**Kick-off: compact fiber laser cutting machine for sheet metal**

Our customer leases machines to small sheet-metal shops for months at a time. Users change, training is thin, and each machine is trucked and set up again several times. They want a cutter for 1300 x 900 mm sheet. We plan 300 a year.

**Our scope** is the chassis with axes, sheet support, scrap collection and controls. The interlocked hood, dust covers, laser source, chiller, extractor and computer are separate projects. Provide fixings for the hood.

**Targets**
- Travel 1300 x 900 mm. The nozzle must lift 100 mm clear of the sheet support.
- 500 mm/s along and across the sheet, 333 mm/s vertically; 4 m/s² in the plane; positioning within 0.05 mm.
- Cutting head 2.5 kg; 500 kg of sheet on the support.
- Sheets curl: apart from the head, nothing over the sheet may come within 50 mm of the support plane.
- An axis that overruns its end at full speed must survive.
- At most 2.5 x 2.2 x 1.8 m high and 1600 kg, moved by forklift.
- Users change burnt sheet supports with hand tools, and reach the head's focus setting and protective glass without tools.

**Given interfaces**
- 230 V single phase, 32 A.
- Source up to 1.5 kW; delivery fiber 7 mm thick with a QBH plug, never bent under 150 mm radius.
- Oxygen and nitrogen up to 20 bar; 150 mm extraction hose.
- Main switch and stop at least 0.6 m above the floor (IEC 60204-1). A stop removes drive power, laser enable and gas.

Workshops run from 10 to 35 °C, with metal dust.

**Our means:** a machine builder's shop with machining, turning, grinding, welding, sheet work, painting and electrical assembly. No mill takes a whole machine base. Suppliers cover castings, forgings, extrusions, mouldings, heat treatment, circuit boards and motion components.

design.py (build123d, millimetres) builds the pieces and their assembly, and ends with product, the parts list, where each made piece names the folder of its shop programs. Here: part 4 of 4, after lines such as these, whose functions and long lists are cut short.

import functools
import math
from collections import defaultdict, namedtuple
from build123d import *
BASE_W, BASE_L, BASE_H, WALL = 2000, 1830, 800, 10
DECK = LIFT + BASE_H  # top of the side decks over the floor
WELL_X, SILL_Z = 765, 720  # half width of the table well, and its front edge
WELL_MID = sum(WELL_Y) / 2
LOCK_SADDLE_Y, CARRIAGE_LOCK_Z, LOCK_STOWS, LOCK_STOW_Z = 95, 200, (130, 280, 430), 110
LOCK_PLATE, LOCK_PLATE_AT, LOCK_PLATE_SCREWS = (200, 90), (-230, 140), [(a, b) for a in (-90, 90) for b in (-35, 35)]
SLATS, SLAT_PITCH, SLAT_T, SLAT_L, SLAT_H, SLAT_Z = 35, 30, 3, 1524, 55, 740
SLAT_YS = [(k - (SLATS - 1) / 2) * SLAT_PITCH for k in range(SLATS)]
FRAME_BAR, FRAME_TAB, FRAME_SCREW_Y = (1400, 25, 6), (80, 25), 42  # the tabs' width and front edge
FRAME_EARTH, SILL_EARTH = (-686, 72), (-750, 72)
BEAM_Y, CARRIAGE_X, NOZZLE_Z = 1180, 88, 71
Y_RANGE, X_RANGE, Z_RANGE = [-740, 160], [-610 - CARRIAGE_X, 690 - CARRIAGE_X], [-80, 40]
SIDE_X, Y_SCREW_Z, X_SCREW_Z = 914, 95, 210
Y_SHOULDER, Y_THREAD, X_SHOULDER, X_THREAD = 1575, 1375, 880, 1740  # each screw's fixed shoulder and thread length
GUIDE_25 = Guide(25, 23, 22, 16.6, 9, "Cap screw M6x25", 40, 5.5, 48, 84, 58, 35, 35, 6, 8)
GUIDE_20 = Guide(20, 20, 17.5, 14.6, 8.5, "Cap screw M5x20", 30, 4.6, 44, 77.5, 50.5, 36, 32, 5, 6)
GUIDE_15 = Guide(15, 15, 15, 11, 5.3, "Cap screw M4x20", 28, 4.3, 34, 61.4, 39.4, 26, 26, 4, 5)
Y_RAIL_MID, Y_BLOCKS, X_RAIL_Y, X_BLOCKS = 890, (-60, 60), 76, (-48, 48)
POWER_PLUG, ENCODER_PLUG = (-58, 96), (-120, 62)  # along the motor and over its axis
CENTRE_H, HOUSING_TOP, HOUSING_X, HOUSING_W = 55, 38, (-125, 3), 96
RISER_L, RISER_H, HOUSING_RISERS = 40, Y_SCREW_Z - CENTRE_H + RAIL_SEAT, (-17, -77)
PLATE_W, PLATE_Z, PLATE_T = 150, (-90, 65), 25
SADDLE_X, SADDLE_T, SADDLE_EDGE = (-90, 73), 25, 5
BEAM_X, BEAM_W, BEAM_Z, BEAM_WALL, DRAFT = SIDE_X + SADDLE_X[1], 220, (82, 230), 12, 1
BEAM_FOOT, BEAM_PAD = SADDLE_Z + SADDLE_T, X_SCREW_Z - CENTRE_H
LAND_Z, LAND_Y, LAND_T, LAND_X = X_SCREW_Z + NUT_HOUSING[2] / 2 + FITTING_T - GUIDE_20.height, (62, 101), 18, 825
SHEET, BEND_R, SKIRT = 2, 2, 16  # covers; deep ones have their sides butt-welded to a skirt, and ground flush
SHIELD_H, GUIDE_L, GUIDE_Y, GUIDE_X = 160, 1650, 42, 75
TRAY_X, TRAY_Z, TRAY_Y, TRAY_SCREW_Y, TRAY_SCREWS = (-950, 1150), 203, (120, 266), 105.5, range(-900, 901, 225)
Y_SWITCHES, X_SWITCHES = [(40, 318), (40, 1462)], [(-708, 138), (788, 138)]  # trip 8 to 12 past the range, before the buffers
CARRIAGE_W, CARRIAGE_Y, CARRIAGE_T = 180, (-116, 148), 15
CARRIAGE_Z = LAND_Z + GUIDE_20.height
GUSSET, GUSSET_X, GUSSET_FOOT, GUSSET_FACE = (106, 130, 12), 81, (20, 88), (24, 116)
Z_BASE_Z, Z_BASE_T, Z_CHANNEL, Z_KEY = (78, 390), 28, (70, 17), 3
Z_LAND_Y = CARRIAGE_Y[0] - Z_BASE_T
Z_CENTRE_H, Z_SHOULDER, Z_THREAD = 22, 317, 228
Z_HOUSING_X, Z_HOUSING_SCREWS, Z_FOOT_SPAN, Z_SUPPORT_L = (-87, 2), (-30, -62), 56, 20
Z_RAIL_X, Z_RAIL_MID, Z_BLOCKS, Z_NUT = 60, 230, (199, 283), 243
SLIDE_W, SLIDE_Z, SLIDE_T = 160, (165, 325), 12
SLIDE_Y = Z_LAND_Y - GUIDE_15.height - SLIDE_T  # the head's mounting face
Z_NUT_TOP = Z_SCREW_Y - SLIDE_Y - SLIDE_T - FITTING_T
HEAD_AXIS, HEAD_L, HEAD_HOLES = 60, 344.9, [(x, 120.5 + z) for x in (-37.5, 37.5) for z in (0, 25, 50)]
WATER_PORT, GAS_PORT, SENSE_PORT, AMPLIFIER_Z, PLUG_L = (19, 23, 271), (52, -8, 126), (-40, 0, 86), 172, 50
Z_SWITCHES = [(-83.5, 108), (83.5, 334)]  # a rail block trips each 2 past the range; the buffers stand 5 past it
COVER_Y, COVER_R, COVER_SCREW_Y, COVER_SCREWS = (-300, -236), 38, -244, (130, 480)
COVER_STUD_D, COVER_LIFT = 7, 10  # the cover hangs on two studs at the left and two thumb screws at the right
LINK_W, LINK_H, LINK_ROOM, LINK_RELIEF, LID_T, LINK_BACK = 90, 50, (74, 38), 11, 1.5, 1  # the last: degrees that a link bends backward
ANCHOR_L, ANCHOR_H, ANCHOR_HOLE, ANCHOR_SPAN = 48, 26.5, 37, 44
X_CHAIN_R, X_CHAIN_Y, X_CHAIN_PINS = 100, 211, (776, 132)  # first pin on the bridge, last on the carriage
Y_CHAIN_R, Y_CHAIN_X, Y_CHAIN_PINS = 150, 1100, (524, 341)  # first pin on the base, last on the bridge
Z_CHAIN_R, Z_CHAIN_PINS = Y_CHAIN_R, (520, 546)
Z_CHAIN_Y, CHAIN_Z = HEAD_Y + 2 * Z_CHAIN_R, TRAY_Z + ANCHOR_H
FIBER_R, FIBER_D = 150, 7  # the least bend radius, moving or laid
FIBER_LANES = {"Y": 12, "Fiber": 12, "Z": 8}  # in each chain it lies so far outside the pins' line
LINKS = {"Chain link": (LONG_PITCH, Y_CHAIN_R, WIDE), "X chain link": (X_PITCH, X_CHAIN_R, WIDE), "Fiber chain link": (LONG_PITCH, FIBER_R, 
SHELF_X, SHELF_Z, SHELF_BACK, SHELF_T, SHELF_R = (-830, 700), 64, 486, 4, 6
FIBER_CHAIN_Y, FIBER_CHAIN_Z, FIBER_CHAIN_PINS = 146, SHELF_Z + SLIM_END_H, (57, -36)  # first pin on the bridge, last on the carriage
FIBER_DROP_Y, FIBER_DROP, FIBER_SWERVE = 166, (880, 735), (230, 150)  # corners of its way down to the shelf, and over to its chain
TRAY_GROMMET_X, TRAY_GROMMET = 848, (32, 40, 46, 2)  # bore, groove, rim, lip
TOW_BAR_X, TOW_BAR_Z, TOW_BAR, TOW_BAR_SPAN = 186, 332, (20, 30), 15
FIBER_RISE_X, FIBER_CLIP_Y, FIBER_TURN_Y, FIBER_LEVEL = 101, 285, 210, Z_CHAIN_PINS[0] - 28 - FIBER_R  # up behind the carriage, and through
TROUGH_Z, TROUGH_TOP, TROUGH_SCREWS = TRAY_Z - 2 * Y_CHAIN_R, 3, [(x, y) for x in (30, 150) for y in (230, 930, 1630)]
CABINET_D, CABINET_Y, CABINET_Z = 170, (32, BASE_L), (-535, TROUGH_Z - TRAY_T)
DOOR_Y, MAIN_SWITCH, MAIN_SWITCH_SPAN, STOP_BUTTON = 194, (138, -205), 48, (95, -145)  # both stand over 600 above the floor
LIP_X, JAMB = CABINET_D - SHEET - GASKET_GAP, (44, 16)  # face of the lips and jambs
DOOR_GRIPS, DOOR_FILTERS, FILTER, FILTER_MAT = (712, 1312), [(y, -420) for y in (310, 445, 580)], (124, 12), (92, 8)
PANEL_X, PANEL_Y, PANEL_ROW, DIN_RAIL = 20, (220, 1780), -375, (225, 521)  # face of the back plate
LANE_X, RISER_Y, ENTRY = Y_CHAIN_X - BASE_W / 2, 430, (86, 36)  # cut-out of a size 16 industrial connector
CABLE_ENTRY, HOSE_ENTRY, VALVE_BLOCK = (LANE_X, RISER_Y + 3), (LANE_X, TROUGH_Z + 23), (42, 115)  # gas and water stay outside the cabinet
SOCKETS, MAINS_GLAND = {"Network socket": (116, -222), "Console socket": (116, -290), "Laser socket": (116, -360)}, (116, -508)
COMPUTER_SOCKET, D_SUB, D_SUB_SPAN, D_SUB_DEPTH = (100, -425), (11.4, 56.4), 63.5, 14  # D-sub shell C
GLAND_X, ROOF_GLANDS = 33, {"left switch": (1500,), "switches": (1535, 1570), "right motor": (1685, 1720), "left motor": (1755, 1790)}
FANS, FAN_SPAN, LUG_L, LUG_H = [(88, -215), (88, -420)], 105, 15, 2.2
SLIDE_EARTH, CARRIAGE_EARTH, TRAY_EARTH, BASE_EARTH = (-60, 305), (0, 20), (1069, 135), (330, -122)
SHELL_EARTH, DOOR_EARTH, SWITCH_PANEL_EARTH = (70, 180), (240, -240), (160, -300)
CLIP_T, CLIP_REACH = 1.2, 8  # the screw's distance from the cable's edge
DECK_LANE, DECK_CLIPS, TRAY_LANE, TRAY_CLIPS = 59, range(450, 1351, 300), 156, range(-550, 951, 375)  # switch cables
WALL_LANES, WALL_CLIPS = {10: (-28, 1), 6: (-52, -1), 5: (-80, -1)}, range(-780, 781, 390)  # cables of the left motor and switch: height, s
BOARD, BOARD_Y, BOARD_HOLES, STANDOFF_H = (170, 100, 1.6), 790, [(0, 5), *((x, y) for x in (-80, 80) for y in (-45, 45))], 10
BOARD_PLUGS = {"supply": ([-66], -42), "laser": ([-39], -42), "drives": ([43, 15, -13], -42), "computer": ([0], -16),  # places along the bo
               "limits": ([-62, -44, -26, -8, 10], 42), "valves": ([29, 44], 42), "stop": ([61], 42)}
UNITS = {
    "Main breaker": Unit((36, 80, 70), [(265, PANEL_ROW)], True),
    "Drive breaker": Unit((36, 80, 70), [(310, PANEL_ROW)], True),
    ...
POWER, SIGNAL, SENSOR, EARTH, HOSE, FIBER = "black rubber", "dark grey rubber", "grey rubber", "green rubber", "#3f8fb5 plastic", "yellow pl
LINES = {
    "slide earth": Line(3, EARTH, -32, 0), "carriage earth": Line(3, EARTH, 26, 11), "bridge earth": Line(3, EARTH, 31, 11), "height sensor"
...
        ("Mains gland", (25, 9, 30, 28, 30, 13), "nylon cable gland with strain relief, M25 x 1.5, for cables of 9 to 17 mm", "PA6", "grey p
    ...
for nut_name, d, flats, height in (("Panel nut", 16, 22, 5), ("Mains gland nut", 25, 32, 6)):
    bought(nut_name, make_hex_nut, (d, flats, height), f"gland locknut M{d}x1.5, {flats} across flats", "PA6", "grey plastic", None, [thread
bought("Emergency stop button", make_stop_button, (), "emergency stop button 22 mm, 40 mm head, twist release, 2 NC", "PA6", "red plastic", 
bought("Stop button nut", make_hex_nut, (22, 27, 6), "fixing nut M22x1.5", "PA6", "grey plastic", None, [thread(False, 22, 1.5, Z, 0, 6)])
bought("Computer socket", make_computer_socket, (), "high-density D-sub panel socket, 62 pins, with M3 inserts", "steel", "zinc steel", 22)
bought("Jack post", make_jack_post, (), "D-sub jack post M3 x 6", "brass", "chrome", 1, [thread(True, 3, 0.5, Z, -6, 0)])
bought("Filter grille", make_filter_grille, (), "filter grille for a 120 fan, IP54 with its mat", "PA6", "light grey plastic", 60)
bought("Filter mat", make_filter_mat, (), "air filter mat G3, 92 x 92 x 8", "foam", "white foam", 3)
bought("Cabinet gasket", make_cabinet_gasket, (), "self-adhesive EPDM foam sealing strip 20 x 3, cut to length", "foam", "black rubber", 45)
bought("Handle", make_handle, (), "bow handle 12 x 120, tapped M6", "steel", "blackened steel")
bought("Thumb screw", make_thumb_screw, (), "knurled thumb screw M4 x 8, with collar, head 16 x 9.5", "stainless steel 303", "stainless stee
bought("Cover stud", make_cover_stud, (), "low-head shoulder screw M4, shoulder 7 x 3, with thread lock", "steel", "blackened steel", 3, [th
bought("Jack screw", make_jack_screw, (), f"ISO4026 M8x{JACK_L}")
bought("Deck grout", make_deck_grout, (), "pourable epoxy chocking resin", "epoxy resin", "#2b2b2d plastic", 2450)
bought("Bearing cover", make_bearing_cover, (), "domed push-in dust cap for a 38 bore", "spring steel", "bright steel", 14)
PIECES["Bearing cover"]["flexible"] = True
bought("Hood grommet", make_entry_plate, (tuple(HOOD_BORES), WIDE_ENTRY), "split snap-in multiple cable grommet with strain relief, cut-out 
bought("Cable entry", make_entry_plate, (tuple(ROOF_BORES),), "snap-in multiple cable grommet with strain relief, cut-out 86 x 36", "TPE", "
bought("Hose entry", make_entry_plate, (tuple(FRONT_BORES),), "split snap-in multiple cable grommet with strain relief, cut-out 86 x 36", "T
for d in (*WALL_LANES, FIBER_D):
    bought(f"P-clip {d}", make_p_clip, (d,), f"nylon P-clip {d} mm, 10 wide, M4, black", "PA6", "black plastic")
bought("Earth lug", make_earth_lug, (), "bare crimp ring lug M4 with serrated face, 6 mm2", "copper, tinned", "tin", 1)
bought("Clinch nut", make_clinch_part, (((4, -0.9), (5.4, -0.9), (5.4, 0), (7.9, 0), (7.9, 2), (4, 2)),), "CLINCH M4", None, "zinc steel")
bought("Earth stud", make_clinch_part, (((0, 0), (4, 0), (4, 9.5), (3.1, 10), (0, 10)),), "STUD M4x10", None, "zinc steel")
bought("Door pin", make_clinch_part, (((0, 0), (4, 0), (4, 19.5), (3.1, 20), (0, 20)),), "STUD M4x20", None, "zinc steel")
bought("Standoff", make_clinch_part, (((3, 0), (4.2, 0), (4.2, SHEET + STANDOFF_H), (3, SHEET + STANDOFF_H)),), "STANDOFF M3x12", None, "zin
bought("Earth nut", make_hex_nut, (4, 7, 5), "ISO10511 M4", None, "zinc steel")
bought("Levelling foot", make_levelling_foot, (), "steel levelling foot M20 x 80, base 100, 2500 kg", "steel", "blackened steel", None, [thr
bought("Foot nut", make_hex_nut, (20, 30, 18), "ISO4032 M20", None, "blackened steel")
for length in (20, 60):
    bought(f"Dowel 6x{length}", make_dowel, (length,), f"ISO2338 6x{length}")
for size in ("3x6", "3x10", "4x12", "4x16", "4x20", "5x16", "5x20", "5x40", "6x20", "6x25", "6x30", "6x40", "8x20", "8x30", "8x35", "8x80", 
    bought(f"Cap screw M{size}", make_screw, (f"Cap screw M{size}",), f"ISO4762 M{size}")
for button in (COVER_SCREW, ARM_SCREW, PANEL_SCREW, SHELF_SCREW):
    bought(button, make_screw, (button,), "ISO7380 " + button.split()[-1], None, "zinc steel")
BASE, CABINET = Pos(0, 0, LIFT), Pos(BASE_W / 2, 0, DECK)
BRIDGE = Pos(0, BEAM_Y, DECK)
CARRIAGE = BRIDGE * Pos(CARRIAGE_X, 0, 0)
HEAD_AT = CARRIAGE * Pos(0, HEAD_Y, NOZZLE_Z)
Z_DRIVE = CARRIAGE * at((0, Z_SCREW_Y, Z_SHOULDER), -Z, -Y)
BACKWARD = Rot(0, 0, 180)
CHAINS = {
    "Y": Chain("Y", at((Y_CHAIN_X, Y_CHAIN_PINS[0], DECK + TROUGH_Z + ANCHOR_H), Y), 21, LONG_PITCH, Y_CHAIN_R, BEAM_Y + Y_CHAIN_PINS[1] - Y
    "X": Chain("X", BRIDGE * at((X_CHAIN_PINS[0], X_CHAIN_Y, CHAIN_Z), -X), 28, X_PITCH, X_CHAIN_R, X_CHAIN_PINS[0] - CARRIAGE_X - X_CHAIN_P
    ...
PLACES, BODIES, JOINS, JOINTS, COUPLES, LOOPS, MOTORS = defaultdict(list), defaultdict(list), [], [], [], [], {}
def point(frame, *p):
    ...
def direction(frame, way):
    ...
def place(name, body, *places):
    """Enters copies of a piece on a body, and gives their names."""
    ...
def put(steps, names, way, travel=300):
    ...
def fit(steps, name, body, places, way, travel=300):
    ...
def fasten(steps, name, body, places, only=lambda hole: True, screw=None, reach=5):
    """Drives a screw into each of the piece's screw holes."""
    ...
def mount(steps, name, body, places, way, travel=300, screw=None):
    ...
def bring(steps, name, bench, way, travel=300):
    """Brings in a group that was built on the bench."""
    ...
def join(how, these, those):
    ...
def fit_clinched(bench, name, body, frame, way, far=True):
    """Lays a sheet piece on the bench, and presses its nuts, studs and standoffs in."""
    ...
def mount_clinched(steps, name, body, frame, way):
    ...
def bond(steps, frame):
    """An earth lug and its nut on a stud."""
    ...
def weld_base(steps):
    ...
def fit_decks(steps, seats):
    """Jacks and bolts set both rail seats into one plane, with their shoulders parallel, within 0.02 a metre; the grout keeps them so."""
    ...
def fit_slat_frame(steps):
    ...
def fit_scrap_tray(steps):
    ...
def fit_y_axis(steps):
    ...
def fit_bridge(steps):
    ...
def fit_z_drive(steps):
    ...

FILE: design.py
def fit_carriage(steps):
    bench, plate = [], CARRIAGE * Pos(0, 0, CARRIAGE_Z)
    fit(bench, "Carriage plate", "carriage", [plate], Z)
    fit(bench, "Gusset", "carriage", [plate * Pos(side * GUSSET_X, CARRIAGE_Y[0], CARRIAGE_T) for side in SIDES], Z)
    fasten(bench, "Carriage plate", "carriage", [plate], lambda hole: hole.way[2] > 0)
    fit(bench, "Tow bracket", "carriage", [CARRIAGE], Y)
    fasten(bench, "Tow bracket", "carriage", [CARRIAGE], lambda hole: hole.way[1] < 0)
    anchor_chain(bench, "X", -1)
    fit(bench, "Fiber tow bar", "carriage", [CARRIAGE], Y)
    fasten(bench, "Tow bracket", "carriage", [CARRIAGE], lambda hole: hole.way[1] > 0)
    mount(bench, f"P-clip {FIBER_D}", "carriage", [CARRIAGE * at((TOW_BAR_X - TOW_BAR[0] / 2, FIBER_CLIP_Y, FIBER_LEVEL), -Z, -X)], -X, 20, ARM_SCREW)
    mount(bench, "Fiber tow arm", "carriage", [CARRIAGE], Y)
    anchor_chain(bench, "Fiber", -1)
    bring(steps, "carriage frame", bench, Z)
    fasten(steps, "Carriage plate", "carriage", [plate], lambda hole: hole.way[2] < 0)
    mount(steps, "Earth lug", "carriage", [plate * at((*CARRIAGE_EARTH, CARRIAGE_T), Y)], Z)
    mount(steps, "Z base", "carriage", [CARRIAGE * at((0, CARRIAGE_Y[0], 0), X, -Y)], -Y)
    mount(steps, "Z rail", "carriage", [CARRIAGE * at((side * Z_RAIL_X, Z_LAND_Y, Z_RAIL_MID), Z, -Y) for side in SIDES], -Y)
    mount(steps, "Z limit switch", "carriage", [CARRIAGE * at((x, Z_LAND_Y, z), X * x, -Y) for x, z in Z_SWITCHES], -Y)
    for z, nipple in zip(Z_BLOCKS, (-Z, Z)):
        fit(steps, "Z rail block", "slide", [CARRIAGE * at((side * Z_RAIL_X, Z_LAND_Y, z), nipple, -Y) for side in SIDES], Z)
    fit_z_drive(steps)
    fit(steps, "Z nut spacer", "slide", [Z_DRIVE * Pos(Z_SHOULDER - Z_NUT, 0, Z_NUT_TOP)], -Y)
    mount(steps, "Slide plate", "slide", [CARRIAGE * at((0, SLIDE_Y + SLIDE_T, 0), X, -Y)], -Y)
    mount(steps, "Earth lug", "slide", [CARRIAGE * at((SLIDE_EARTH[0], SLIDE_Y, SLIDE_EARTH[1]), Z, -Y)], -Y)
    mount(steps, "Chain arm", "slide", [CARRIAGE * Pos(0, SLIDE_Y, 0)], -Y)
    fit(steps, "Cutting head", "slide", [HEAD_AT], -Y)
    fasten(steps, "Cutting head", "slide", [HEAD_AT], reach=120)
    fit(steps, "Nozzle", "slide", [HEAD_AT], -Z, 20)
    mount(steps, "Height amplifier", "slide", [HEAD_AT * Pos(-32, 0, AMPLIFIER_Z)], -X)
    put(steps, place("Fiber socket", "slide", HEAD_AT) + place("Fiber plug", "slide", HEAD_AT * Pos(0, 0, HEAD_L)), Z)


def on_panel(y, z, x=PANEL_X):
    return CABINET * at((x, y, z), Y, X)


def fit_filters(steps, places, way):
    fit(steps, "Filter mat", "base", places, way)
    mount(steps, "Filter grille", "base", places, way)


def fit_cabinet(steps):
    bench, front, back = [], CABINET * at((0, CABINET_Y[0], 0), X, -Y), CABINET * at((0, CABINET_Y[1] + SHEET, 0), X, -Y)
    shell = fit_clinched(bench, "Cabinet shell", "base", CABINET, X)
    middle, reach = sum(CABINET_Z) / 2, JAMB[0] / 2
    jambs = [CABINET * at((LIP_X, y, middle), X, up) for y, up in ((CABINET_Y[0] + reach, Z), (DOOR_Y + 2, Z), (CABINET_Y[1] - reach, -Z))]
    join("weld", fit(bench, "Cabinet jamb", "base", jambs, X), shell)
    join("weld", fit(bench, "Cabinet front", "base", [front], -Y) + fit(bench, "Cabinet back", "base", [back], Y), shell)
    bond(bench, CABINET * at((*SHELL_EARTH, CABINET_Z[0] + SHEET), -X))
    mount(steps, "Earth lug", "base", [on_panel(*BASE_EARTH, 0) * BACKWARD], X)
    bring(steps, "cabinet", bench, X)
    fasten(steps, "Cabinet shell", "base", [CABINET])
    mount_clinched(steps, "Back plate", "base", CABINET, X)
    rail = mount(steps, "DIN rail", "base", [on_panel(0, PANEL_ROW)], X)
    for name, unit in UNITS.items():
        if unit.spots:
            join("snap", mount(steps, name, "base", [on_panel(*spot) for spot in unit.spots], X), rail if unit.on_rail else [])
    mount(steps, "Terminal board", "base", [on_panel(BOARD_Y, PANEL_ROW, PANEL_X + STANDOFF_H)], X)
    steps.append({"put": place("Cabinet fan", "base", *(back * Pos(*p, SHEET) for p in FANS)), "path": [(0, -60, 0), (300, 0, 0)]})
    fit_filters(steps, [back * at((*p, 0), X, -Z) for p in FANS], Y)
    for name, nut, places, moves in (("Mains gland", "Mains gland nut", [front * Pos(*MAINS_GLAND, SHEET)], [(0, 60, 0), (0, 0, 30)]),
                                     *((socket, "Panel nut", [front * Pos(*p, SHEET)], [(0, 60, 0)]) for socket, p in SOCKETS.items()),
                                     ("Cabinet gland", "Panel nut", [CABINET * Pos(*p, CABINET_Z[1]) for p in GLAND_SPOTS], [(0, 0, -30), (0, -30, 0)])):
        fit(steps, name, "base", places, direction(places[0], Z))
        steps.append({"put": place(nut, "base", *(p * at((0, 0, -SHEET), X, -Z) for p in places)), "path": [*moves, (300, 0, 0)]})
    fit(steps, "Cable entry", "base", [CABINET * Pos(*CABLE_ENTRY, CABINET_Z[1])], Z)
    fit(steps, "Hose entry", "base", [front * at((*HOSE_ENTRY, 0), -X, -Z)], Y, 20)
    panel, door, inside = [], [], CABINET_D - SHEET
    fit_clinched(panel, "Switch panel", "base", on_panel(0, 0, inside), X)
    fit(panel, "Emergency stop button", "base", [on_panel(*STOP_BUTTON, CABINET_D)], X)
    fit(panel, "Stop button nut", "base", [on_panel(*STOP_BUTTON, inside) * at(z=-Z)], -X)
    fit(panel, "Main switch", "base", [on_panel(*MAIN_SWITCH, inside)], -X)
    mount(panel, "Main switch front", "base", [on_panel(*MAIN_SWITCH, CABINET_D)], X)
    fit(panel, "Computer socket", "base", [on_panel(*COMPUTER_SOCKET, inside)], -X)
    fit(panel, "Jack post", "base", [on_panel(COMPUTER_SOCKET[0], z, CABINET_D) for z in around(COMPUTER_SOCKET[1], D_SUB_SPAN)], X, 15)
    fit_clinched(door, "Cabinet door", "base", on_panel(0, 0, inside), X)
    fit(door, "Handle", "base", [CABINET * at((CABINET_D, y, middle), Z, X) for y in DOOR_GRIPS], X)
    fasten(door, "Cabinet door", "base", PLACES["Cabinet door"], lambda hole: hole.way[2] > 0)
    fit_filters(door, [on_panel(*p, CABINET_D) for p in DOOR_FILTERS], X)
    join("glue", fit(steps, "Cabinet gasket", "base", [on_panel(0, 0, LIP_X)], X), shell)
    for name, group, stud in (("Switch panel", panel, SWITCH_PANEL_EARTH), ("Cabinet door", door, DOOR_EARTH)):
        bond(group, CABINET * at((inside, *stud), -Z, -X))
        bring(steps, name.lower(), group, X)
        fasten(steps, name, "base", PLACES[name], lambda hole: hole.way[2] < 0)
    mount(steps, "Chain trough", "base", [CABINET], Z)
    mount(steps, "Gas valve block", "base", [CABINET * Pos(*VALVE_BLOCK, TROUGH_Z)], Z, screw=ARM_SCREW)


def solve(error, low, high):
    """Where a rising function is nought."""
    for _ in range(36):
        middle = (low + high) / 2
        low, high = (low, middle) if error(middle) > 0 else (middle, high)
    return middle


@functools.cache
def chain_lay(name, travel=0):
    """Pins (x, z) and headings of a chain's links, ends included: two straight runs and a half circle."""
    chain = CHAINS[name]

    def track(s, run):
        turn = min(max((s - run) / chain.radius, 0), math.pi)
        return min(s, run) + chain.radius * math.sin(turn) - max(s - run - math.pi * chain.radius, 0), chain.radius * (1 - math.cos(turn))

    def pins(run):
        s, found = 0, [(0, 0)]
        for _ in range(chain.links):
            s = solve(lambda t: math.dist(track(t, run), found[-1]) - chain.pitch, s + chain.pitch - 1, s + chain.pitch + 2)
            found.append(track(s, run))
        return found

    spots = pins(solve(lambda run: pins(run)[-1][0] - chain.reach - chain.sense * travel, 0, chain.links * chain.pitch - 3 * chain.radius))
    return [(-chain.end_l, 0), *spots], [0, *(math.degrees(math.atan2(abs(b[1] - a[1]), b[0] - a[0])) for a, b in zip(spots, spots[1:])), 180]


def chain_bends(name, travel=0):
    headings = chain_lay(name, travel)[1]
    return [b - a for a, b in zip(headings, headings[1:])]


def chain_links(name):
    """Body and place of each link, from the fixed end on."""
    chain = CHAINS[name]
    bodies = [chain.bodies[0], *(f"{name} chain link {k + 1}" for k in range(chain.links)), chain.bodies[1]]
    return [(body, chain.frame * Pos(x, 0, z) * Rot(0, -heading, 0)) for body, (x, z), heading in zip(bodies, *chain_lay(name))]


def anchor_chain(steps, name, end, flip=0, screw=None):
    body, frame = chain_links(name)[end]
    frame = frame * Rot(flip, 0, 0)
    mount(steps, CHAINS[name].ends + (" moving end" if end else " fixed end"), body, [frame], direction(frame, Z), 100, screw)


def link_chain(steps, name):
    """Links a chain up from both ends, and closes it at one pin."""
    links, bends, last, axis = chain_links(name), chain_bends(name), CHAINS[name].closing_pin, direction(CHAINS[name].frame, -Y)
    for k in [*range(last), *range(len(bends) - 1, last, -1)]:
        (held, _), (body, frame) = links[k:k + 2] if k < last else reversed(links[k:k + 2])
        steps.append({"put": place(CHAINS[name].link, body, frame), "in_place": "opened"})  # its cheeks spring over the pins
        JOINTS.append({"name": f"{name} chain pin {k + 1}", "type": "hinge", "on": held, "moves": body, "at": tuple(links[k + 1][1].position),
                       "axis": tuple(axis if k < last else -axis), "range": [-LINK_BACK - bends[k], link_swing(*LINKS[CHAINS[name].link][:2]) - bends[k]], "limp": True})
    LOOPS.append({"between": [links[last][0], links[last + 1][0]], "at": tuple(links[last + 1][1].position), "axis": tuple(axis)})


def fit_covers_and_chains(steps):
    for name, end, flip, screw in (("Y", 0, 0, ARM_SCREW), ("Y", -1, 180, ARM_SCREW), ("X", 0, 0, ARM_SCREW), ("Z", -1, 180, COVER_SCREW)):
        anchor_chain(steps, name, end, flip, screw)
    box, hanger, housing = [], [], []
    roof = fit(box, "Box roof", "carriage", [CARRIAGE], Z)
    join("weld", roof, fit(box, "Box left side", "carriage", [CARRIAGE], -X) + fit(box, "Box right side", "carriage", [CARRIAGE], X))
    fit_clinched(hanger, "Chain hanger", "carriage", CARRIAGE, Z)
    anchor_chain(hanger, "Z", 0)
    bring(box, "chain hanger", hanger, -Z)
    fasten(box, "Box roof", "carriage", [CARRIAGE])
    bring(steps, "carriage box", box, Z, 400)
    for name in ("Box left side", "Box right side"):
        fasten(steps, name, "carriage", [CARRIAGE])
    for name in CHAINS:
        link_chain(steps, name)
    lid, sides = fit_clinched(housing, "Z housing lid", "carriage", CARRIAGE, Z), [CARRIAGE * Pos(x, 0, 0) for x in both(CARRIAGE_W + SHEET)]
    for side, frame in zip(SIDES, sides):
        join("weld", lid, fit_clinched(housing, "Z housing side", "carriage", frame, -Z, far=side > 0))
    bring(steps, "Z housing", housing, -Y)
    for side, frame in zip(SIDES, sides):
        fasten(steps, "Z housing side", "carriage", [frame], lambda hole: hole.way[0] == -side)
    mount(steps, "Motor hatch", "carriage", [CARRIAGE], Z, 45)
    pegs = {side: [CARRIAGE * at((side * (CARRIAGE_W / 2 + SHEET), COVER_SCREW_Y, z), Y, side * X) for z in COVER_SCREWS] for side in SIDES}
    fit(steps, "Cover stud", "carriage", pegs[-1], -X, 15)
    steps.append({"put": place("Head cover", "carriage", CARRIAGE), "path": [(0, 0, COVER_LIFT), (0, -300, 0)]})
    fit(steps, "Thumb screw", "carriage", [peg * Pos(0, 0, SHEET) for peg in pegs[1]], X, 15)


def fit_transport_locks(steps):
    """Stows the locks beside the front fork opening, and puts a plate that calls for them at both openings."""
    mount(steps, "Transport lock", "base", [BASE * at((x, 0, LOCK_STOW_Z), Y) for x in LOCK_STOWS], -Y)
    for face, out in ((0, -Y), (BASE_L, Y)):
        mount(steps, "Transport plate", "base", [BASE * at((LOCK_PLATE_AT[0], face, LOCK_PLATE_AT[1]), X, out)], out)


def assemble():
    steps = []
    for name, on, moves, origin, axis, span in (("Y", "base", "bridge", BRIDGE, Y, Y_RANGE), ("X", "bridge", "carriage", CARRIAGE * Pos(0, 0, X_SCREW_Z), X, X_RANGE),
                                                ("Z", "carriage", "slide", Z_DRIVE, Z, Z_RANGE)):
        JOINTS.append({"name": name, "type": "slide", "on": on, "moves": moves, "at": tuple(origin.position), "axis": tuple(axis), "range": span})
    fit_decks(steps, weld_base(steps))
    combs = fit_slat_frame(steps)
    fit_cabinet(steps)
    fit_y_axis(steps)
    fit_bridge(steps)
    fit_carriage(steps)
    fit_covers_and_chains(steps)
    fit_transport_locks(steps)
    join("rests", fit(steps, "Slat", "base", [BASE * at((0, WELL_MID + y, SLAT_Z), X, -Y) for y in SLAT_YS], Z, 40), combs)
    fit_scrap_tray(steps)
    for name, entry in PIECES.items():
        tapped_holes = [thread(False, h.d, COARSE[h.d], h.way, 0, h.depth, h.mouth) for h in MAKERS[name]().drillings if h.kind == "tap"]
        if "bought" in entry and tapped_holes:
            entry["threads"] = entry.get("threads", []) + tapped_holes
    return steps


def close_sizes():
    """Bearing, nut and motor seats are H7. The seats and faces that align screws and rails are held to each piece's datum faces."""
    half, floor, edge = Z_CHANNEL[0] / 2, Z_BASE_T - Z_CHANNEL[1], Z_RAIL_X - GUIDE_15.w / 2
    aligned = {  # a point on each datum, and on each face that is held to them
        "Riser": ([(0, 0, 0)], [(0, 0, RISER_H)]),
        "Drive housing": ([(-50, 0, -CENTRE_H)], []),
        "End support": ([(0, 0, -CENTRE_H)], []),
        "Saddle": ([(0, 0, 0), (-GUIDE_25.block_w / 2, 0, -2)], [(0, 0, SADDLE_T), (GUIDE_25.block_w / 2 + 0.1, 0, -2)]),
        "Beam": ([(0, X_RAIL_Y, LAND_Z), (0, X_RAIL_Y + GUIDE_20.w / 2, LAND_Z + 2)],
                 [(0, -X_RAIL_Y, LAND_Z), *((side * SIDE_X, 0, BEAM_PAD) for side in SIDES)]),
        "Z base": ([(Z_RAIL_X, 200, Z_BASE_T), (edge, 200, Z_BASE_T + 1)], [(-edge, 200, Z_BASE_T + 1), (0, 200, floor), *((side * (half + 0.05), 200, floor + 5) for side in SIDES)]),
        "Z drive housing": ([(-10, 0, -Z_CENTRE_H), (-10, half, 0)], [(-10, -half, 0)]),
        "Z support": ([(0, 0, -Z_CENTRE_H), (0, half, 0)], [(0, -half, 0)]),
    }
    found = {}
    for name in PIECES:
        datums, faces = aligned.get(name, ([], []))
        features = [{"at": tuple(Vector(h.mouth) + Vector(h.way) * h.depth / 2), "d": h.d, "size": "H7", **({"position": 0.04} if datums else {})}
                    for h in MAKERS[name]().drillings if h.kind == "seat"] + [{"at": p, "place": BEAM_PLACE if name == "Beam" else CLOSE_PLACE} for p in faces]
        if features:
            found[name] = {"general": "ISO 2768-mK", **({"datums": datums} if datums else {}), "features": features}
    return found


def copies(name):
    return [spot * MAKERS[name]() for spot in PLACES[name]]


def show():
    def move(x, y, z, seconds):
        goal = {"X": round(x, 1), "Y": round(y, 1), "Z": z}
        for name in CHAINS:
            turns = [round(now - drawn, 3) for now, drawn in zip(chain_bends(name, goal[CHAINS[name].axis]), chain_bends(name))]
            goal |= {f"{name} chain pin {k + 1}": turns[k] for k in range(1, CHAINS[name].links) if k != CHAINS[name].closing_pin}
        return {"move": goal, "seconds": seconds, "steady": True}

    radius, start, down = 350, -40, SLAT_Z + SLAT_H + 2 - BASE_H - NOZZLE_Z
    circle = [(-radius * math.sin(k * math.pi / 24), start - radius + radius * math.cos(k * math.pi / 24)) for k in range(1, 49)]
    return [move(0, start, 0, 0.3), move(0, start, down / 2, 0.3), move(0, start, down, 0.3), *(move(x, y, down, 0.1) for x, y in circle),
            move(0, start, down / 2, 0.2), move(0, start, 0, 0.2), move(0, 0, 0, 0.3)]


# ======== Routes of cables and hoses
ON_DECK, SIDE_WALL = Pos(0, 0, DECK), BASE_W / 2
HOSE_END, VALVE_ENDS = CABINET_Y[0] - 4, around(VALVE_BLOCK[1], UNITS["Gas valve block"].size[1])


def run(body, frame, corners, r=35):
    """Points and directions along straight runs with bends of r."""
    spots = [point(frame, *c) for c in corners]
    ways = [(b - a).normalized() for a, b in zip(spots, spots[1:])]
    found = [(spots[0], ways[0])]
    for corner, before, after in zip(spots[1:], ways, ways[1:]):
        reach = r * math.tan(math.radians(before.get_angle(after)) / 2)
        found += [(corner - before * reach, before), (corner + after * reach, after)]
    found.append((spots[-1], ways[-1]))
    kept = [a for a, b in zip(found, found[1:]) if (b[0] - a[0]).dot(b[1]) > 1] + found[-1:]
    return [[body, tuple(p), tuple(way)] for p, way in kept]


def through_chain(name, u, v):
    return [[body, tuple(point(frame, CHAINS[name].pitch / 2, u, v)), tuple(direction(frame, X))] for body, frame in chain_links(name)[1:-1]]

def terminal(name, offset, end=1, copy=0):
    """A terminal on the top (1) or bottom (-1) of a unit of the back plate."""
    (_, height, depth), (y, z) = UNITS[name].size, UNITS[name].spots[copy]
    return (BASE_W / 2 + PANEL_X + 0.45 * depth, y + offset, z + end * height / 2)


def board_plug(name, k=0):
    places, row = BOARD_PLUGS[name]
    return (BASE_W / 2 + PANEL_X + STANDOFF_H + BOARD[2] + 3, BOARD_Y + places[k], PANEL_ROW + row)


def chain_lines():
    """The lines that travel: from cabinet or trough through the Y chain, and on as far as each goes."""
    sources = {"height sensor": terminal("Height controller", -45), "Z switch 1": terminal("Height controller", -20), "Z switch 2": terminal("Height controller", 20),
               "Z power": terminal("Servo drive 400 W", -50), "Z encoder": terminal("Servo drive 400 W", -25), "X power": terminal("Servo drive 1 kW", -50),
               "X encoder": terminal("Servo drive 1 kW", -25), "X switch 1": board_plug("limits", 0), "X switch 2": board_plug("limits", 1),
               "slide earth": terminal("Earth bar", 10), "carriage earth": terminal("Earth bar", 25), "bridge earth": terminal("Earth bar", 40)}
    found = []
    for k, (name, (d, finish, u, v)) in enumerate(LINES.items()):
        x, y, z, lane, r = Y_CHAIN_X - u, RISER_Y + v, TROUGH_Z + ANCHOR_H + v, -150 - 8 * k, 8 * d if name == "gas" else max(3.5 * d, 18)
        if name in TROUGH_LINES:
            start = [(x, VALVE_ENDS[1] if name == "gas" else HOSE_END, z)]
        else:
            start = [sources[name], (*sources[name][:2], lane), (x, y, lane), (x, y, z)]
        way = run("base", ON_DECK, [*start, (x, Y_CHAIN_PINS[0] - 28, z)], r) + through_chain("Y", u, v)
        y, z = X_CHAIN_Y + u, CHAIN_Z - v
        leave = (x, Y_CHAIN_PINS[1] - 28, z)
        if name in ("X power", "X encoder"):
            plug_x, plug_z = X_PLUGS[name == "X encoder"]
            way += run("bridge", BRIDGE, [leave, (x, 205, z), (plug_x, 140, plug_z), (plug_x, 16 if name == "X power" else 11, plug_z)], r)
        elif name == "bridge earth":
            way += run("bridge", BRIDGE, [leave, (x, 285, z), (x, 255, TRAY_Z + LUG_H), (TRAY_EARTH[0], TRAY_EARTH[1] + LUG_L, TRAY_Z + LUG_H)], r)
        elif name == "X switch 1":
            (switch_x, switch_y), low = X_SWITCHES[0], TRAY_Z + CLIP_T + d / 2
            hump = [(TRAY_GROMMET_X + along, TRAY_LANE, low + up) for along, up in mirrored([(80, 0), (40, TRAY_GROMMET[3])])]
            way += run("bridge", BRIDGE, [leave, (x, TRAY_LANE, z), (BEAM_X, TRAY_LANE, low), *hump, (switch_x + 110, TRAY_LANE, low), (switch_x + 50, switch_y, z), (switch_x + 12, switch_y, z)], r)
        elif name == "X switch 2":
            switch_x, switch_y = X_SWITCHES[1]
            way += run("bridge", BRIDGE, [leave, (x, switch_y, z), (switch_x + 12, switch_y, z)], r)
        elif name == "fiber":
            way += fiber_way(x, z)
        else:
            way += run("bridge", BRIDGE, [leave, (x, y, z), (X_CHAIN_PINS[0] + 28, y, z)], X_CHAIN_R - u) + through_chain("X", -u, -v) + carriage_way(name, u, v, r)
        found.append({"d": d, "finish": finish, "through": way})
    return found


def fiber_way(x, z):
    """From the Y chain down to the shelf, through the fiber chain, up into the carriage box and over the Z arch to its plug."""
    (brink, landing), shelf = FIBER_DROP, SHELF_Z + CLIP_T + FIBER_D / 2
    near, far = around(FIBER_CHAIN_Y + FIBER_R, 2 * (FIBER_R + FIBER_LANES["Fiber"]))
    down = [(x, FIBER_DROP_Y + FIBER_R, z), (x, FIBER_DROP_Y, z), (brink, FIBER_DROP_Y, z), (landing, FIBER_DROP_Y, shelf), (FIBER_SWERVE[0], FIBER_DROP_Y, shelf),
            (FIBER_SWERVE[1], near, FIBER_CHAIN_Z), (FIBER_CHAIN_PINS[0] + 20, near, FIBER_CHAIN_Z)]
    beside, inward = TOW_BAR_X - TOW_BAR[0] / 2 - CLIP_T - FIBER_D / 2, Z_CHAIN_Y + FIBER_LANES["Z"]
    up = [(FIBER_CHAIN_PINS[1] + 20, far, FIBER_CHAIN_Z), (FIBER_RISE_X, far, FIBER_CHAIN_Z), (beside, far, FIBER_LEVEL), (beside, FIBER_TURN_Y, FIBER_LEVEL),
          (0, inward, FIBER_LEVEL), (0, inward, FIBER_LEVEL + FIBER_R)]
    plug = ["slide", tuple(point(HEAD_AT, 0, 0, HEAD_L + PLUG_L)), tuple(-Z)]
    return [*run("bridge", BRIDGE, down, FIBER_R), *through_chain("Fiber", 0, -FIBER_LANES["Fiber"]),
            *run("carriage", CARRIAGE, up, FIBER_R), *through_chain("Z", 0, -FIBER_LANES["Z"]), plug]


def carriage_way(name, u, v, r):
    """A half circle from the X chain back into the carriage box, and on from there."""
    x, y, z, inward = X_CHAIN_PINS[1] + 20, X_CHAIN_Y + u, CHAIN_Z + 2 * X_CHAIN_R + v, Z_CHAIN_Y - v
    low = z - math.sqrt((2 * X_CHAIN_R) ** 2 - (y - inward) ** 2)
    loop = run("carriage", CARRIAGE, [(x, y, z), (x + X_CHAIN_R, y, z), (x + X_CHAIN_R, inward, low), (x, inward, low)], X_CHAIN_R)

    def onward(corners, bend):
        return loop + run("carriage", CARRIAGE, [(x, inward, low), *corners], bend)[1:]

    if name in ("Z power", "Z encoder"):
        side, along = Z_MOTOR_PLUGS[name[2:]]
        plug = point(Z_DRIVE, Z_HOUSING_X[0] + along, side, -44) - CARRIAGE.position
        return onward([(70, inward, low), (plug.X, -30, low), (plug.X, -30, plug.Z), tuple(plug)], 32)
    if name.startswith("Z switch"):
        (switch_x, switch_z), over, front = Z_SWITCHES[int(name[-1]) - 1], Z_BASE_Z[1] + 40, Z_LAND_Y - 3
        return onward([(62, inward, low), (switch_x / 2, -20, low), (switch_x / 2, -20, over), (switch_x, front, over), (switch_x, front, switch_z + 13)], r)
    if name == "carriage earth":
        (lug_x, lug_y), lug_z = CARRIAGE_EARTH, CARRIAGE_Z + CARRIAGE_T + LUG_H
        return onward([(70, inward, low), (lug_x, lug_y + 45, lug_z), (lug_x, lug_y + LUG_L, lug_z)], r)
    way = onward([(u, inward, low), (u, inward, Z_CHAIN_PINS[0] - 28)], X_CHAIN_R) + through_chain("Z", -u, 0)
    water_x, water_y, water_z = WATER_PORT
    end = {"water in": (-water_x, water_y, water_z), "water out": WATER_PORT, "gas": GAS_PORT,
           "height sensor": (-48, 0, AMPLIFIER_Z + 20), "slide earth": (SLIDE_EARTH[0], HEAD_AXIS - LUG_H, SLIDE_EARTH[1] + LUG_L - NOZZLE_Z)}[name]
    top = Z_CHAIN_PINS[1] - NOZZLE_Z
    swerve = [(u, 0, top - 62), (*end[:2], top - 120)]
    return way + run("slide", HEAD_AT, [(u, 0, top - 28), *swerve, end], r)


def line(d, finish, corners, body="base", frame=ON_DECK):
    return {"d": d, "finish": finish, "through": run(body, frame, corners, 3.3 * d)}


def squarely(corner, end):
    """Level from a corner, then plumb to a terminal."""
    return [corner, (*end[:2], corner[2]), end]


def jumper(d, finish, a, b, z):
    return line(d, finish, [a, *squarely((*a[:2], z), b)])


def base_lines():
    """Y motors, Y switches, the table's earth wire and valves."""
    found, flange, drop = [], Y_SHOULDER - HOUSING_X[0] + PLATE_T, SIDE_WALL + GLAND_X
    for k, ((along, high), d, finish, half) in enumerate(((POWER_PLUG, 10, POWER, 16), (ENCODER_PLUG, 6, SIGNAL, 11))):
        z, lane, wall, behind, over = Y_SCREW_Z + high, WALL_LANES[d][0], BASE_L + CLIP_T + d / 2, BASE_L + 50, 10 - 18 * k
        left, right, level = ROOF_GLANDS["left motor"][k], ROOF_GLANDS["right motor"][k], -160 - 15 * k
        ways = ([(WALL_CLIPS[0] - 50, wall, lane), (drop, wall, lane), (drop, left, lane), (drop, left, level), (drop + 60, left - 90, level)],
                [(drop, behind, over), (drop, right, over), (drop, right, level - 40)])
        for copy, (side, way) in enumerate(zip(SIDES, ways), 1):
            x = side * SIDE_X + 14 * (1 - k)
            found.append(line(d, finish, [(side * SIDE_X, flange - along + half, z), (x, behind, z), (x, behind, way[0][2]), *way[:-1],
                                          *squarely(way[-1], terminal("Servo drive 1 kW", 25 * k - 50, copy=copy))]))
    lane, low = SIDE_X + DECK_LANE, CLIP_T + 2.5
    for k, ((x, y), gland) in enumerate(zip(Y_SWITCHES, ROOF_GLANDS["switches"])):
        x += SIDE_X
        on_deck = [(x, gland - 20, 22)] if k else [(x, y + 45, 12), (lane, y + 90, low), (lane, gland - 60, low), (lane, gland, 22)]
        found.append(line(5, SENSOR, [(x, y + 12, 12), *on_deck, (drop, gland, 22), *squarely((drop, gland, -132 - 8 * k), board_plug("limits", 2 + k))]))
    (x, y), (gland,), wall, z = Y_SWITCHES[1], ROOF_GLANDS["left switch"], BASE_L + low, WALL_LANES[5][0]
    x, lane, trough = x - SIDE_X, GUIDE_X + 5 - SIDE_X, drop - 16
    on_deck = [(x, y + 12, 12), (x, y + 35, 12), (lane, y + 85, 8), (lane, wall + 25, 8), (lane, wall + 25, z)]
    on_wall = [(WALL_CLIPS[0] - 15, wall, z), (WALL_CLIPS[-1] + 40, wall, z), (trough - 60, wall + 20, z + 35), (trough, wall + 20, z + 35), (trough, gland + 35, z + 35)]
    found.append(line(5, SENSOR, [*on_deck, *on_wall, (drop, gland, z + 35), *squarely((drop, gland, -148), board_plug("limits", 4))]))
    found.append(line(3, EARTH, [(FRAME_EARTH[0] - LUG_L, FRAME_EARTH[1], SILL_Z + FRAME_BAR[2] + LUG_H), (SILL_EARTH[0] + LUG_L, SILL_EARTH[1], SILL_Z + LUG_H)], frame=BASE))
    for k, (d, finish, u, v) in enumerate(VALVE_LINES.values()):
        plug, x, y, level = board_plug("valves", k), Y_CHAIN_X - u, RISER_Y + v, -250 - 6 * k
        found.append(line(d, finish, [plug, (*plug[:2], level), (x, y, level), (x, y, TROUGH_Z + 17), (x, VALVE_ENDS[1], TROUGH_Z + 17)]))
    return found + [line(d, finish, [(Y_CHAIN_X - u, y, TROUGH_Z + ANCHOR_H) for y in (HOSE_END, VALVE_ENDS[0])]) for d, finish, u, _ in GAS_FEEDS.values()]


def cabinet_lines():
    wall, (switch_y, switch_z) = SIDE_WALL, MAIN_SWITCH
    inlet, switch = (wall + MAINS_GLAND[0], CABINET_Y[0] - 32, MAINS_GLAND[1]), [(wall + 140, switch_y, z) for z in around(switch_z, 58)]
    found = [line(13, POWER, [inlet, (inlet[0], switch_y, inlet[2]), switch[0]]), jumper(8, POWER, switch[1], terminal("Main breaker", 0), -142)]
    for k, (name, copy) in enumerate([("Servo drive 400 W", 0), *(("Servo drive 1 kW", k) for k in range(3))]):
        found.append(jumper(8, POWER, terminal("Contactor", 15 - 10 * k, -1), terminal(name, -50, -1, copy), -487 - 9 * k))
        found.append(jumper(3, SENSOR, terminal("Safety relay", 18 - 5 * k), terminal(name, 50, 1, copy), -278 + 4 * k))
        found.append(jumper(5, SIGNAL, board_plug("drives", k - 1) if k else terminal("Height controller", 40, -1), terminal(name, 50, -1, copy), -466 - 6 * k))
    for d, finish, a, b, z in ((8, POWER, ("Main breaker", -14, -1), ("Control breaker", 0, -1), -465), (8, POWER, ("Main breaker", -2, -1), ("Drive breaker", 10, -1), -450),
                               (8, POWER, ("Drive breaker", 0), ("Contactor", -12), -306), (5, POWER, ("Control breaker", 0), ("Mains filter", 0), -296),
                               (5, POWER, ("Mains filter", 15, -1), ("Power supply", -35, -1), -462),
                               (4, SENSOR, ("Power supply", 25, -1), ("Height controller", -40, -1), -457), (4, SENSOR, ("Power supply", 10, -1), ("Safety relay", 10, -1), -470),
                               (3, SENSOR, ("Safety relay", -18), ("Contactor", 10), -312)):
        found.append(jumper(d, finish, terminal(*a), terminal(*b), z))
    found.append(jumper(4, SENSOR, terminal("Power supply", 35, -1), board_plug("supply"), -460))
    found.append(jumper(3, SENSOR, terminal("Safety relay", -4), board_plug("stop"), -286))
    found.append(jumper(3, SENSOR, terminal("Servo drive 1 kW", 70, 1, 1), terminal("Servo drive 1 kW", 70, 1, 2), -284))
    for k, (x, z) in enumerate(FANS):
        a, x, y, level = terminal("Mains filter", -8 * k, -1), wall + x + 45, 1760 + 8 * k, -522 - 5 * k
        found.append(line(4, POWER, [a, (*a[:2], level), (x, y, level), (x, y, z - 45), (x, CABINET_Y[1] - 25, z - 45)]))
    relay = terminal("Safety relay", -10)
    found.append(line(4, SENSOR, [relay, (*relay[:2], -270), (wall + 80, 200, -270), (wall + 80, *STOP_BUTTON), (wall + CABINET_D - 45, *STOP_BUTTON)]))
    for name, d, turns, end in (("Network socket", 6, [(250, -222), (330, -278), (850, -278)], terminal("Height controller", 45)),
                                ("Console socket", 6, [(190, -290), (190, -478), (400, -478)], terminal("Safety relay", -12, -1)),
                                ("Laser socket", 4, [(175, -360), (175, -490), (430, -490)], terminal("Safety relay", 0, -1)),
                                ("Laser socket", 5, [(160, -360), (160, -500), (700, -500)], board_plug("laser"))):
        x, z = SOCKETS[name]
        corners = [(wall + x, CABINET_Y[0] + 5, z), (wall + x, CABINET_Y[0] + 25, z), *((wall + x - 24, *p) for p in [(CABINET_Y[0] + 65, z), *turns])]
        found.append(line(d, SIGNAL, corners[:-1] + squarely(corners[-1], end)))
    link = board_plug("computer")
    found.append(line(10, SIGNAL, [(wall + CABINET_D - SHEET - D_SUB_DEPTH, *COMPUTER_SOCKET), (wall + 108, *COMPUTER_SOCKET), (wall + 108, *link[1:]), link]))
    bar, lug = terminal("Earth bar", 0)[0], wall + CABINET_D - SHEET - LUG_H
    floor, base_y = CABINET_Z[0] + SHEET + LUG_H, BASE_EARTH[0] - LUG_L
    earths = [[inlet, (inlet[0], 70, inlet[2]), (bar, 165, inlet[2]), *squarely((bar, 165, -262), terminal("Earth bar", -42, -1))],
              [(wall + SHELL_EARTH[0] - LUG_L, SHELL_EARTH[1], floor), (bar, SHELL_EARTH[1], floor), *squarely((bar, SHELL_EARTH[1], -272), terminal("Earth bar", -28, -1))],
              [(wall + LUG_H, base_y, BASE_EARTH[1]), *squarely((wall + LUG_H, base_y - 10, BASE_EARTH[1]), terminal("Earth bar", -28))]]
    for (y, z), offset in ((SWITCH_PANEL_EARTH, 28), (DOOR_EARTH, 42)):  # each hangs in a loop, so that its panel can be set down
        earths.append([(lug, y, z - LUG_L), (lug, y, -490), (lug - 35, y, -490), *squarely((lug - 35, y, -262), terminal("Earth bar", offset, -1))])
    return found + [line(4, EARTH, corners) for corners in earths]


def cables():
    sensor_lead = line(3, SENSOR, [SENSE_PORT, (*SENSE_PORT[:2], 105), (-48, 0, 130), (-48, 0, AMPLIFIER_Z - 20)], "slide", HEAD_AT)
    return chain_lines() + base_lines() + cabinet_lines() + [sensor_lead]


if __name__ == "__main__":
    order = assemble()
    assembly = Compound(children=[
        *copies("Front wall"),  # Front wall
        *copies("Rear wall"),  # Rear wall
        *copies("Left wall"),  # Left wall
        *copies("Right wall"),  # Right wall
        *copies("Window frame"),  # Window frame
        *copies("Port cap"),  # Port cap
        *copies("Hood lug"),  # Hood lug
        *copies("Side deck"),  # Side deck
        *copies("Girder"),  # Girder
        *copies("Girder rib"),  # Girder rib
        *copies("Floor plate"),  # Floor plate
        *copies("Cross tube"),  # Cross tube
        *copies("Long tube"),  # Long tube
        *copies("Sill tube"),  # Sill tube
        *copies("Tie tube"),  # Tie tube
        *copies("Foot plate"),  # Foot plate
        *copies("Foot rib"),  # Foot rib
        *copies("Bulkhead"),  # Bulkhead
        *copies("Rear deck"),  # Rear deck
        *copies("Hopper side"),  # Hopper side
        *copies("Hopper front"),  # Hopper front
        *copies("Hopper back"),  # Hopper back
        *copies("Exhaust duct"),  # Exhaust duct
        *copies("Deck seat"),  # Deck seat
        *copies("Duct hood"),  # Duct hood
        *copies("Spark screen"),  # Spark screen
        *copies("Frame ledge"),  # Frame ledge
        *copies("Tray runner"),  # Tray runner
        *copies("Tray guide"),  # Tray guide
        *copies("Comb"),  # Comb
        *copies("Front frame bar"),  # Front frame bar
        *copies("Rear frame bar"),  # Rear frame bar
        *copies("Slat"),  # Slat
        *copies("End shield"),  # End shield
        *copies("Chain tray"),  # Chain tray
        *copies("Chain trough"),  # Chain trough
        *copies("Chain arm"),  # Chain arm
        *copies("Tow bracket"),  # Tow bracket
        *copies("Fiber shelf"),  # Fiber shelf
        *copies("Fiber tow bar"),  # Fiber tow bar
        *copies("Fiber tow arm"),  # Fiber tow arm
        *copies("Tray bracket"),  # Tray bracket
        *copies("Transport lock"),  # Transport lock
        *copies("Transport plate"),  # Transport plate
        *copies("Scrap tray"),  # Scrap tray
        *copies("Bellows guide"),  # Bellows guide
        *copies("Left end plate"),  # Left end plate
        *copies("Motor hood"),  # Motor hood
        *copies("Hood front"),  # Hood front
        *copies("Hood back"),  # Hood back
        *copies("Z housing lid"),  # Z housing lid
        *copies("Motor hatch"),  # Motor hatch
        *copies("Z housing side"),  # Z housing side
        *copies("Box roof"),  # Box roof
        *copies("Box left side"),  # Box left side
        *copies("Box right side"),  # Box right side
        *copies("Chain hanger"),  # Chain hanger
        *copies("Cabinet shell"),  # Cabinet shell
        *copies("Cabinet front"),  # Cabinet front
        *copies("Cabinet back"),  # Cabinet back
        *copies("Cabinet jamb"),  # Cabinet jamb
        *copies("Switch panel"),  # Switch panel
        *copies("Cabinet door"),  # Cabinet door
        *copies("Head cover"),  # Head cover
        *copies("Back plate"),  # Back plate
        *copies("Beam"),  # Beam
        *copies("Motor plate"),  # Motor plate
        *copies("Saddle"),  # Saddle
        *copies("Right end plate"),  # Right end plate
        *copies("Drive housing"),  # Drive housing
        *copies("End support"),  # End support
        *copies("Riser"),  # Riser
        *copies("Nut housing"),  # Nut housing
        *copies("X nut housing"),  # X nut housing
        *copies("Nut spacer"),  # Nut spacer
        *copies("Z nut spacer"),  # Z nut spacer
        *copies("Carriage plate"),  # Carriage plate
        *copies("Gusset"),  # Gusset
        *copies("Z base"),  # Z base
        *copies("Z drive housing"),  # Z drive housing
        *copies("Z support"),  # Z support
        *copies("Z nut block"),  # Z nut block
        *copies("Slide plate"),  # Slide plate
        *copies("Bearing cap"),  # Bearing cap
        *copies("Support cap"),  # Support cap
        *copies("Z bearing cap"),  # Z bearing cap
        *copies("Bearing spacer"),  # Bearing spacer
        *copies("Z bearing spacer"),  # Z bearing spacer
        *copies("Terminal board"),  # Terminal board
        *copies("Y rail"),  # Y rail
        *copies("Y rail block"),  # Y rail block
        *copies("X rail"),  # X rail
        *copies("X rail block"),  # X rail block
        *copies("Z rail"),  # Z rail
        *copies("Z rail block"),  # Z rail block
        *copies("Y ball screw"),  # Y ball screw
        *copies("Y ball nut"),  # Y ball nut
        *copies("X ball screw"),  # X ball screw
        *copies("X ball nut"),  # X ball nut
        *copies("Z ball screw"),  # Z ball screw
        *copies("Z ball nut"),  # Z ball nut
        *copies("Bearing 7204 inner ring"),  # Bearing 7204 inner ring
        *copies("Bearing 7204 outer ring"),  # Bearing 7204 outer ring
        *copies("Bearing 6204 inner ring"),  # Bearing 6204 inner ring
        *copies("Bearing 6204 outer ring"),  # Bearing 6204 outer ring
        *copies("Bearing 7001 inner ring"),  # Bearing 7001 inner ring
        *copies("Bearing 7001 outer ring"),  # Bearing 7001 outer ring
        *copies("Bearing 6000 inner ring"),  # Bearing 6000 inner ring
        *copies("Bearing 6000 outer ring"),  # Bearing 6000 outer ring
        *copies("Servo motor"),  # Servo motor
        *copies("Servo motor shaft"),  # Servo motor shaft
        *copies("Z servo motor"),  # Z servo motor
        *copies("Z servo motor shaft"),  # Z servo motor shaft
        *copies("Coupling"),  # Coupling
        *copies("Z coupling"),  # Z coupling
        *copies("Lock nut"),  # Lock nut
        *copies("Z lock nut"),  # Z lock nut
        *copies("Circlip"),  # Circlip
        *copies("Z circlip"),  # Z circlip
        *copies("Ring buffer"),  # Ring buffer
        *copies("X ring buffer"),  # X ring buffer
        *copies("Z buffer"),  # Z buffer
        *copies("Limit switch"),  # Limit switch
        *copies("Y limit switch"),  # Y limit switch
        *copies("Z limit switch"),  # Z limit switch
        *copies("Chain link"),  # Chain link
        *copies("X chain link"),  # X chain link
        *copies("Chain fixed end"),  # Chain fixed end
        *copies("Chain moving end"),  # Chain moving end
        *copies("Fiber chain link"),  # Fiber chain link
        *copies("Fiber chain fixed end"),  # Fiber chain fixed end
        *copies("Fiber chain moving end"),  # Fiber chain moving end
        *copies("Tray grommet"),  # Tray grommet
        *copies("Cutting head"),  # Cutting head
        *copies("Fiber socket"),  # Fiber socket
        *copies("Fiber plug"),  # Fiber plug
        *copies("Nozzle"),  # Nozzle
        *copies("Height amplifier"),  # Height amplifier
        *copies("Main breaker"),  # Main breaker
        *copies("Drive breaker"),  # Drive breaker
        *copies("Control breaker"),  # Control breaker
        *copies("Earth bar"),  # Earth bar
        *copies("Contactor"),  # Contactor
        *copies("Safety relay"),  # Safety relay
        *copies("Mains filter"),  # Mains filter
        *copies("Power supply"),  # Power supply
        *copies("Height controller"),  # Height controller
        *copies("Servo drive 400 W"),  # Servo drive 400 W
        *copies("Servo drive 1 kW"),  # Servo drive 1 kW
        *copies("Gas valve block"),  # Gas valve block
        *copies("Cabinet fan"),  # Cabinet fan
        *copies("DIN rail"),  # DIN rail
        *copies("Main switch"),  # Main switch
        *copies("Main switch front"),  # Main switch front
        *copies("Cabinet gland"),  # Cabinet gland
        *copies("Mains gland"),  # Mains gland
        *copies("Network socket"),  # Network socket
        *copies("Console socket"),  # Console socket
        *copies("Laser socket"),  # Laser socket
        *copies("Computer socket"),  # Computer socket
        *copies("Jack post"),  # Jack post
        *copies("Panel nut"),  # Panel nut
        *copies("Mains gland nut"),  # Mains gland nut
        *copies("Emergency stop button"),  # Emergency stop button
        *copies("Stop button nut"),  # Stop button nut
        *copies("Filter grille"),  # Filter grille
        *copies("Filter mat"),  # Filter mat
        *copies("Cabinet gasket"),  # Cabinet gasket
        *copies("Handle"),  # Handle
        *copies("Thumb screw"),  # Thumb screw
        *copies("Cover stud"),  # Cover stud
        *copies("Jack screw"),  # Jack screw
        *copies("Deck grout"),  # Deck grout
        *copies("Bearing cover"),  # Bearing cover
        *copies("Hood grommet"),  # Hood grommet
        *copies("Cable entry"),  # Cable entry
        *copies("Hose entry"),  # Hose entry
        *copies("P-clip 5"),  # P-clip 5
        *copies("P-clip 10"),  # P-clip 10
        *copies("P-clip 6"),  # P-clip 6
        *copies("P-clip 7"),  # P-clip 7
        *copies("Earth lug"),  # Earth lug
        *copies("Clinch nut"),  # Clinch nut
        *copies("Earth stud"),  # Earth stud
        *copies("Door pin"),  # Door pin
        *copies("Standoff"),  # Standoff
        *copies("Earth nut"),  # Earth nut
        *copies("Levelling foot"),  # Levelling foot
        *copies("Foot nut"),  # Foot nut
        *copies("Dowel 6x20"),  # Dowel 6x20
        *copies("Dowel 6x60"),  # Dowel 6x60
        *copies("Cap screw M3x6"),  # Cap screw M3x6
        *copies("Cap screw M3x10"),  # Cap screw M3x10
        *copies("Cap screw M4x12"),  # Cap screw M4x12
        *copies("Cap screw M4x16"),  # Cap screw M4x16
        *copies("Cap screw M4x20"),  # Cap screw M4x20
        *copies("Cap screw M5x16"),  # Cap screw M5x16
        *copies("Cap screw M5x20"),  # Cap screw M5x20
        *copies("Cap screw M5x40"),  # Cap screw M5x40
        *copies("Cap screw M6x20"),  # Cap screw M6x20
        *copies("Cap screw M6x25"),  # Cap screw M6x25
        *copies("Cap screw M6x30"),  # Cap screw M6x30
        *copies("Cap screw M6x40"),  # Cap screw M6x40
        *copies("Cap screw M8x20"),  # Cap screw M8x20
        *copies("Cap screw M8x30"),  # Cap screw M8x30
        *copies("Cap screw M8x35"),  # Cap screw M8x35
        *copies("Cap screw M8x80"),  # Cap screw M8x80
        *copies("Cap screw M8x110"),  # Cap screw M8x110
        *copies("Button screw with thread lock M4x8"),  # Button screw with thread lock M4x8
        *copies("Button screw with thread lock M4x12"),  # Button screw with thread lock M4x12
        *copies("Button screw with thread lock M6x12"),  # Button screw with thread lock M6x12
        *copies("Button screw with thread lock M6x16"),  # Button screw with thread lock M6x16
    ])
    product = {
        "name": "Fiber laser cutting gantry machine 1300 x 900",
        "yearly": 300,
        # The bare chassis is a class 4 laser with open screws: it runs only with bellows, inside its interlocked hood
        "pieces": PIECES,
        "bodies": BODIES,
        "joins": JOINS,  # welds: MAG fillets and butts in the base, TIG butt and corner seams in the covers
        "joints": JOINTS,
        "couples": COUPLES,
        "loops": LOOPS,

        # Thrust = 2 pi x torque x 0.9 / lead. Y has the thrust of both its motors, which the motion card keeps in step; "by" names the left one
        "drives": [{"joint": "Y", "by": MOTORS["left Y screw"], "rated": 2400, "peak": 6200, "speed": 500},
                   {"joint": "X", "by": MOTORS["X screw"], "rated": 1200, "peak": 3100, "speed": 500},
                   {"joint": "Z", "by": MOTORS["Z screw"], "rated": 700, "peak": 2100, "speed": 333, "brake": True}],
        "tools": [{"on": "Nozzle-1", "at": tuple(HEAD_AT.position), "payload_kg": 2.5}],
        # 230 V, 32 A, 4 mm2: mains gland, main switch, main breaker, then drive breaker and control breaker.
        # 230 V, 20 A, 2.5 mm2: drive breaker, contactor, four servo drives; motors: 17 A peak on 1.5 mm2, Z 9 A on 0.75 mm2.
        # 230 V, 6 A, 0.75 mm2: control breaker, filter, then power supply and two fans; the filter keeps the drives' noise out of the 24 V rail.
        # 24 V, 1.6 of 4.5 A: power supply, to terminal board, height controller and safety relay, which feeds contactor coil, Z brake and gas valves.
        # Earth bar: a wire each from mains, base, cabinet, switch panel, door, bridge, carriage and slide; motors by their cables, drives by the back plate, the slat frame from the base.
        # Y motors and encoders: second and third 1 kW drive, by fixed cables. X motor and encoder: first 1 kW drive, through the Y chain.
        # Z motor, brake and encoder: 400 W drive and its brake output, through the Y and X chains.
        # X and Y switches, gas valves, the X and Y drives' commands and encoder outputs: terminal board, from the computer socket (60 of its 62 pins).
        # Each Y side homes on its own switch. The card stops both at 0.3 of skew, and each Y drive's alarm contact breaks the other's enable, by a lead between them.
        # Laser enable, gate, power setting and alarm: terminal board to the laser socket (8 pins); its interlock: two contacts of the safety relay to the same socket (4 pins).
        # Z switches, height amplifier and the Z drive's commands: height controller, from the network socket.
        # Stop button, and by the console socket the operator's stop buttons on console and hood, and the door switches: two channels into the safety relay.
        # Its contacts drop the contactor (1), the drives' torque (2), the Z brake's supply (1), the gas valves' supply (1) and the laser interlock (2).
        # Gas (oxygen-clean PTFE hose 9 x 5 in a covered steel braid; the nitrogen feed is PA12, 6 x 4) and water come in by the trough and pass the Y, X and Z chains; the fiber passes the Y chain, its own and the Z chain.
        # Source, chiller, gas regulators, extractor and computer stand apart; a spark trap goes into the extractor's hose.
        "cables": cables(),
        "order": order,  # the lines are laid before door, switch panel and carriage covers are shut
        "show": show(),
        "carries": [{"on": [f"Slat-{k + 1}" for k in range(SLATS)], "newtons": 4900}],
        "spec": {"grams": 1200000, "volts": 230, "watts": 3200,
                 "flows": [{"of": "nitrogen", "bar": 20, "in": tuple(point(HEAD_AT, *GAS_PORT) - Z * 2), "out": tuple(HEAD_AT.position + Z * 2), "bore": 1.5}]},
        "tolerances": {"together": [["Beam", "End support"], ["Beam", "Drive housing"], ["Motor plate", "Drive housing"],  # reamed and pinned once each screw runs true
                                    ["Side deck", "Riser"], ["Riser", "Drive housing"], ["Riser", "End support"]], **close_sizes()},
    }
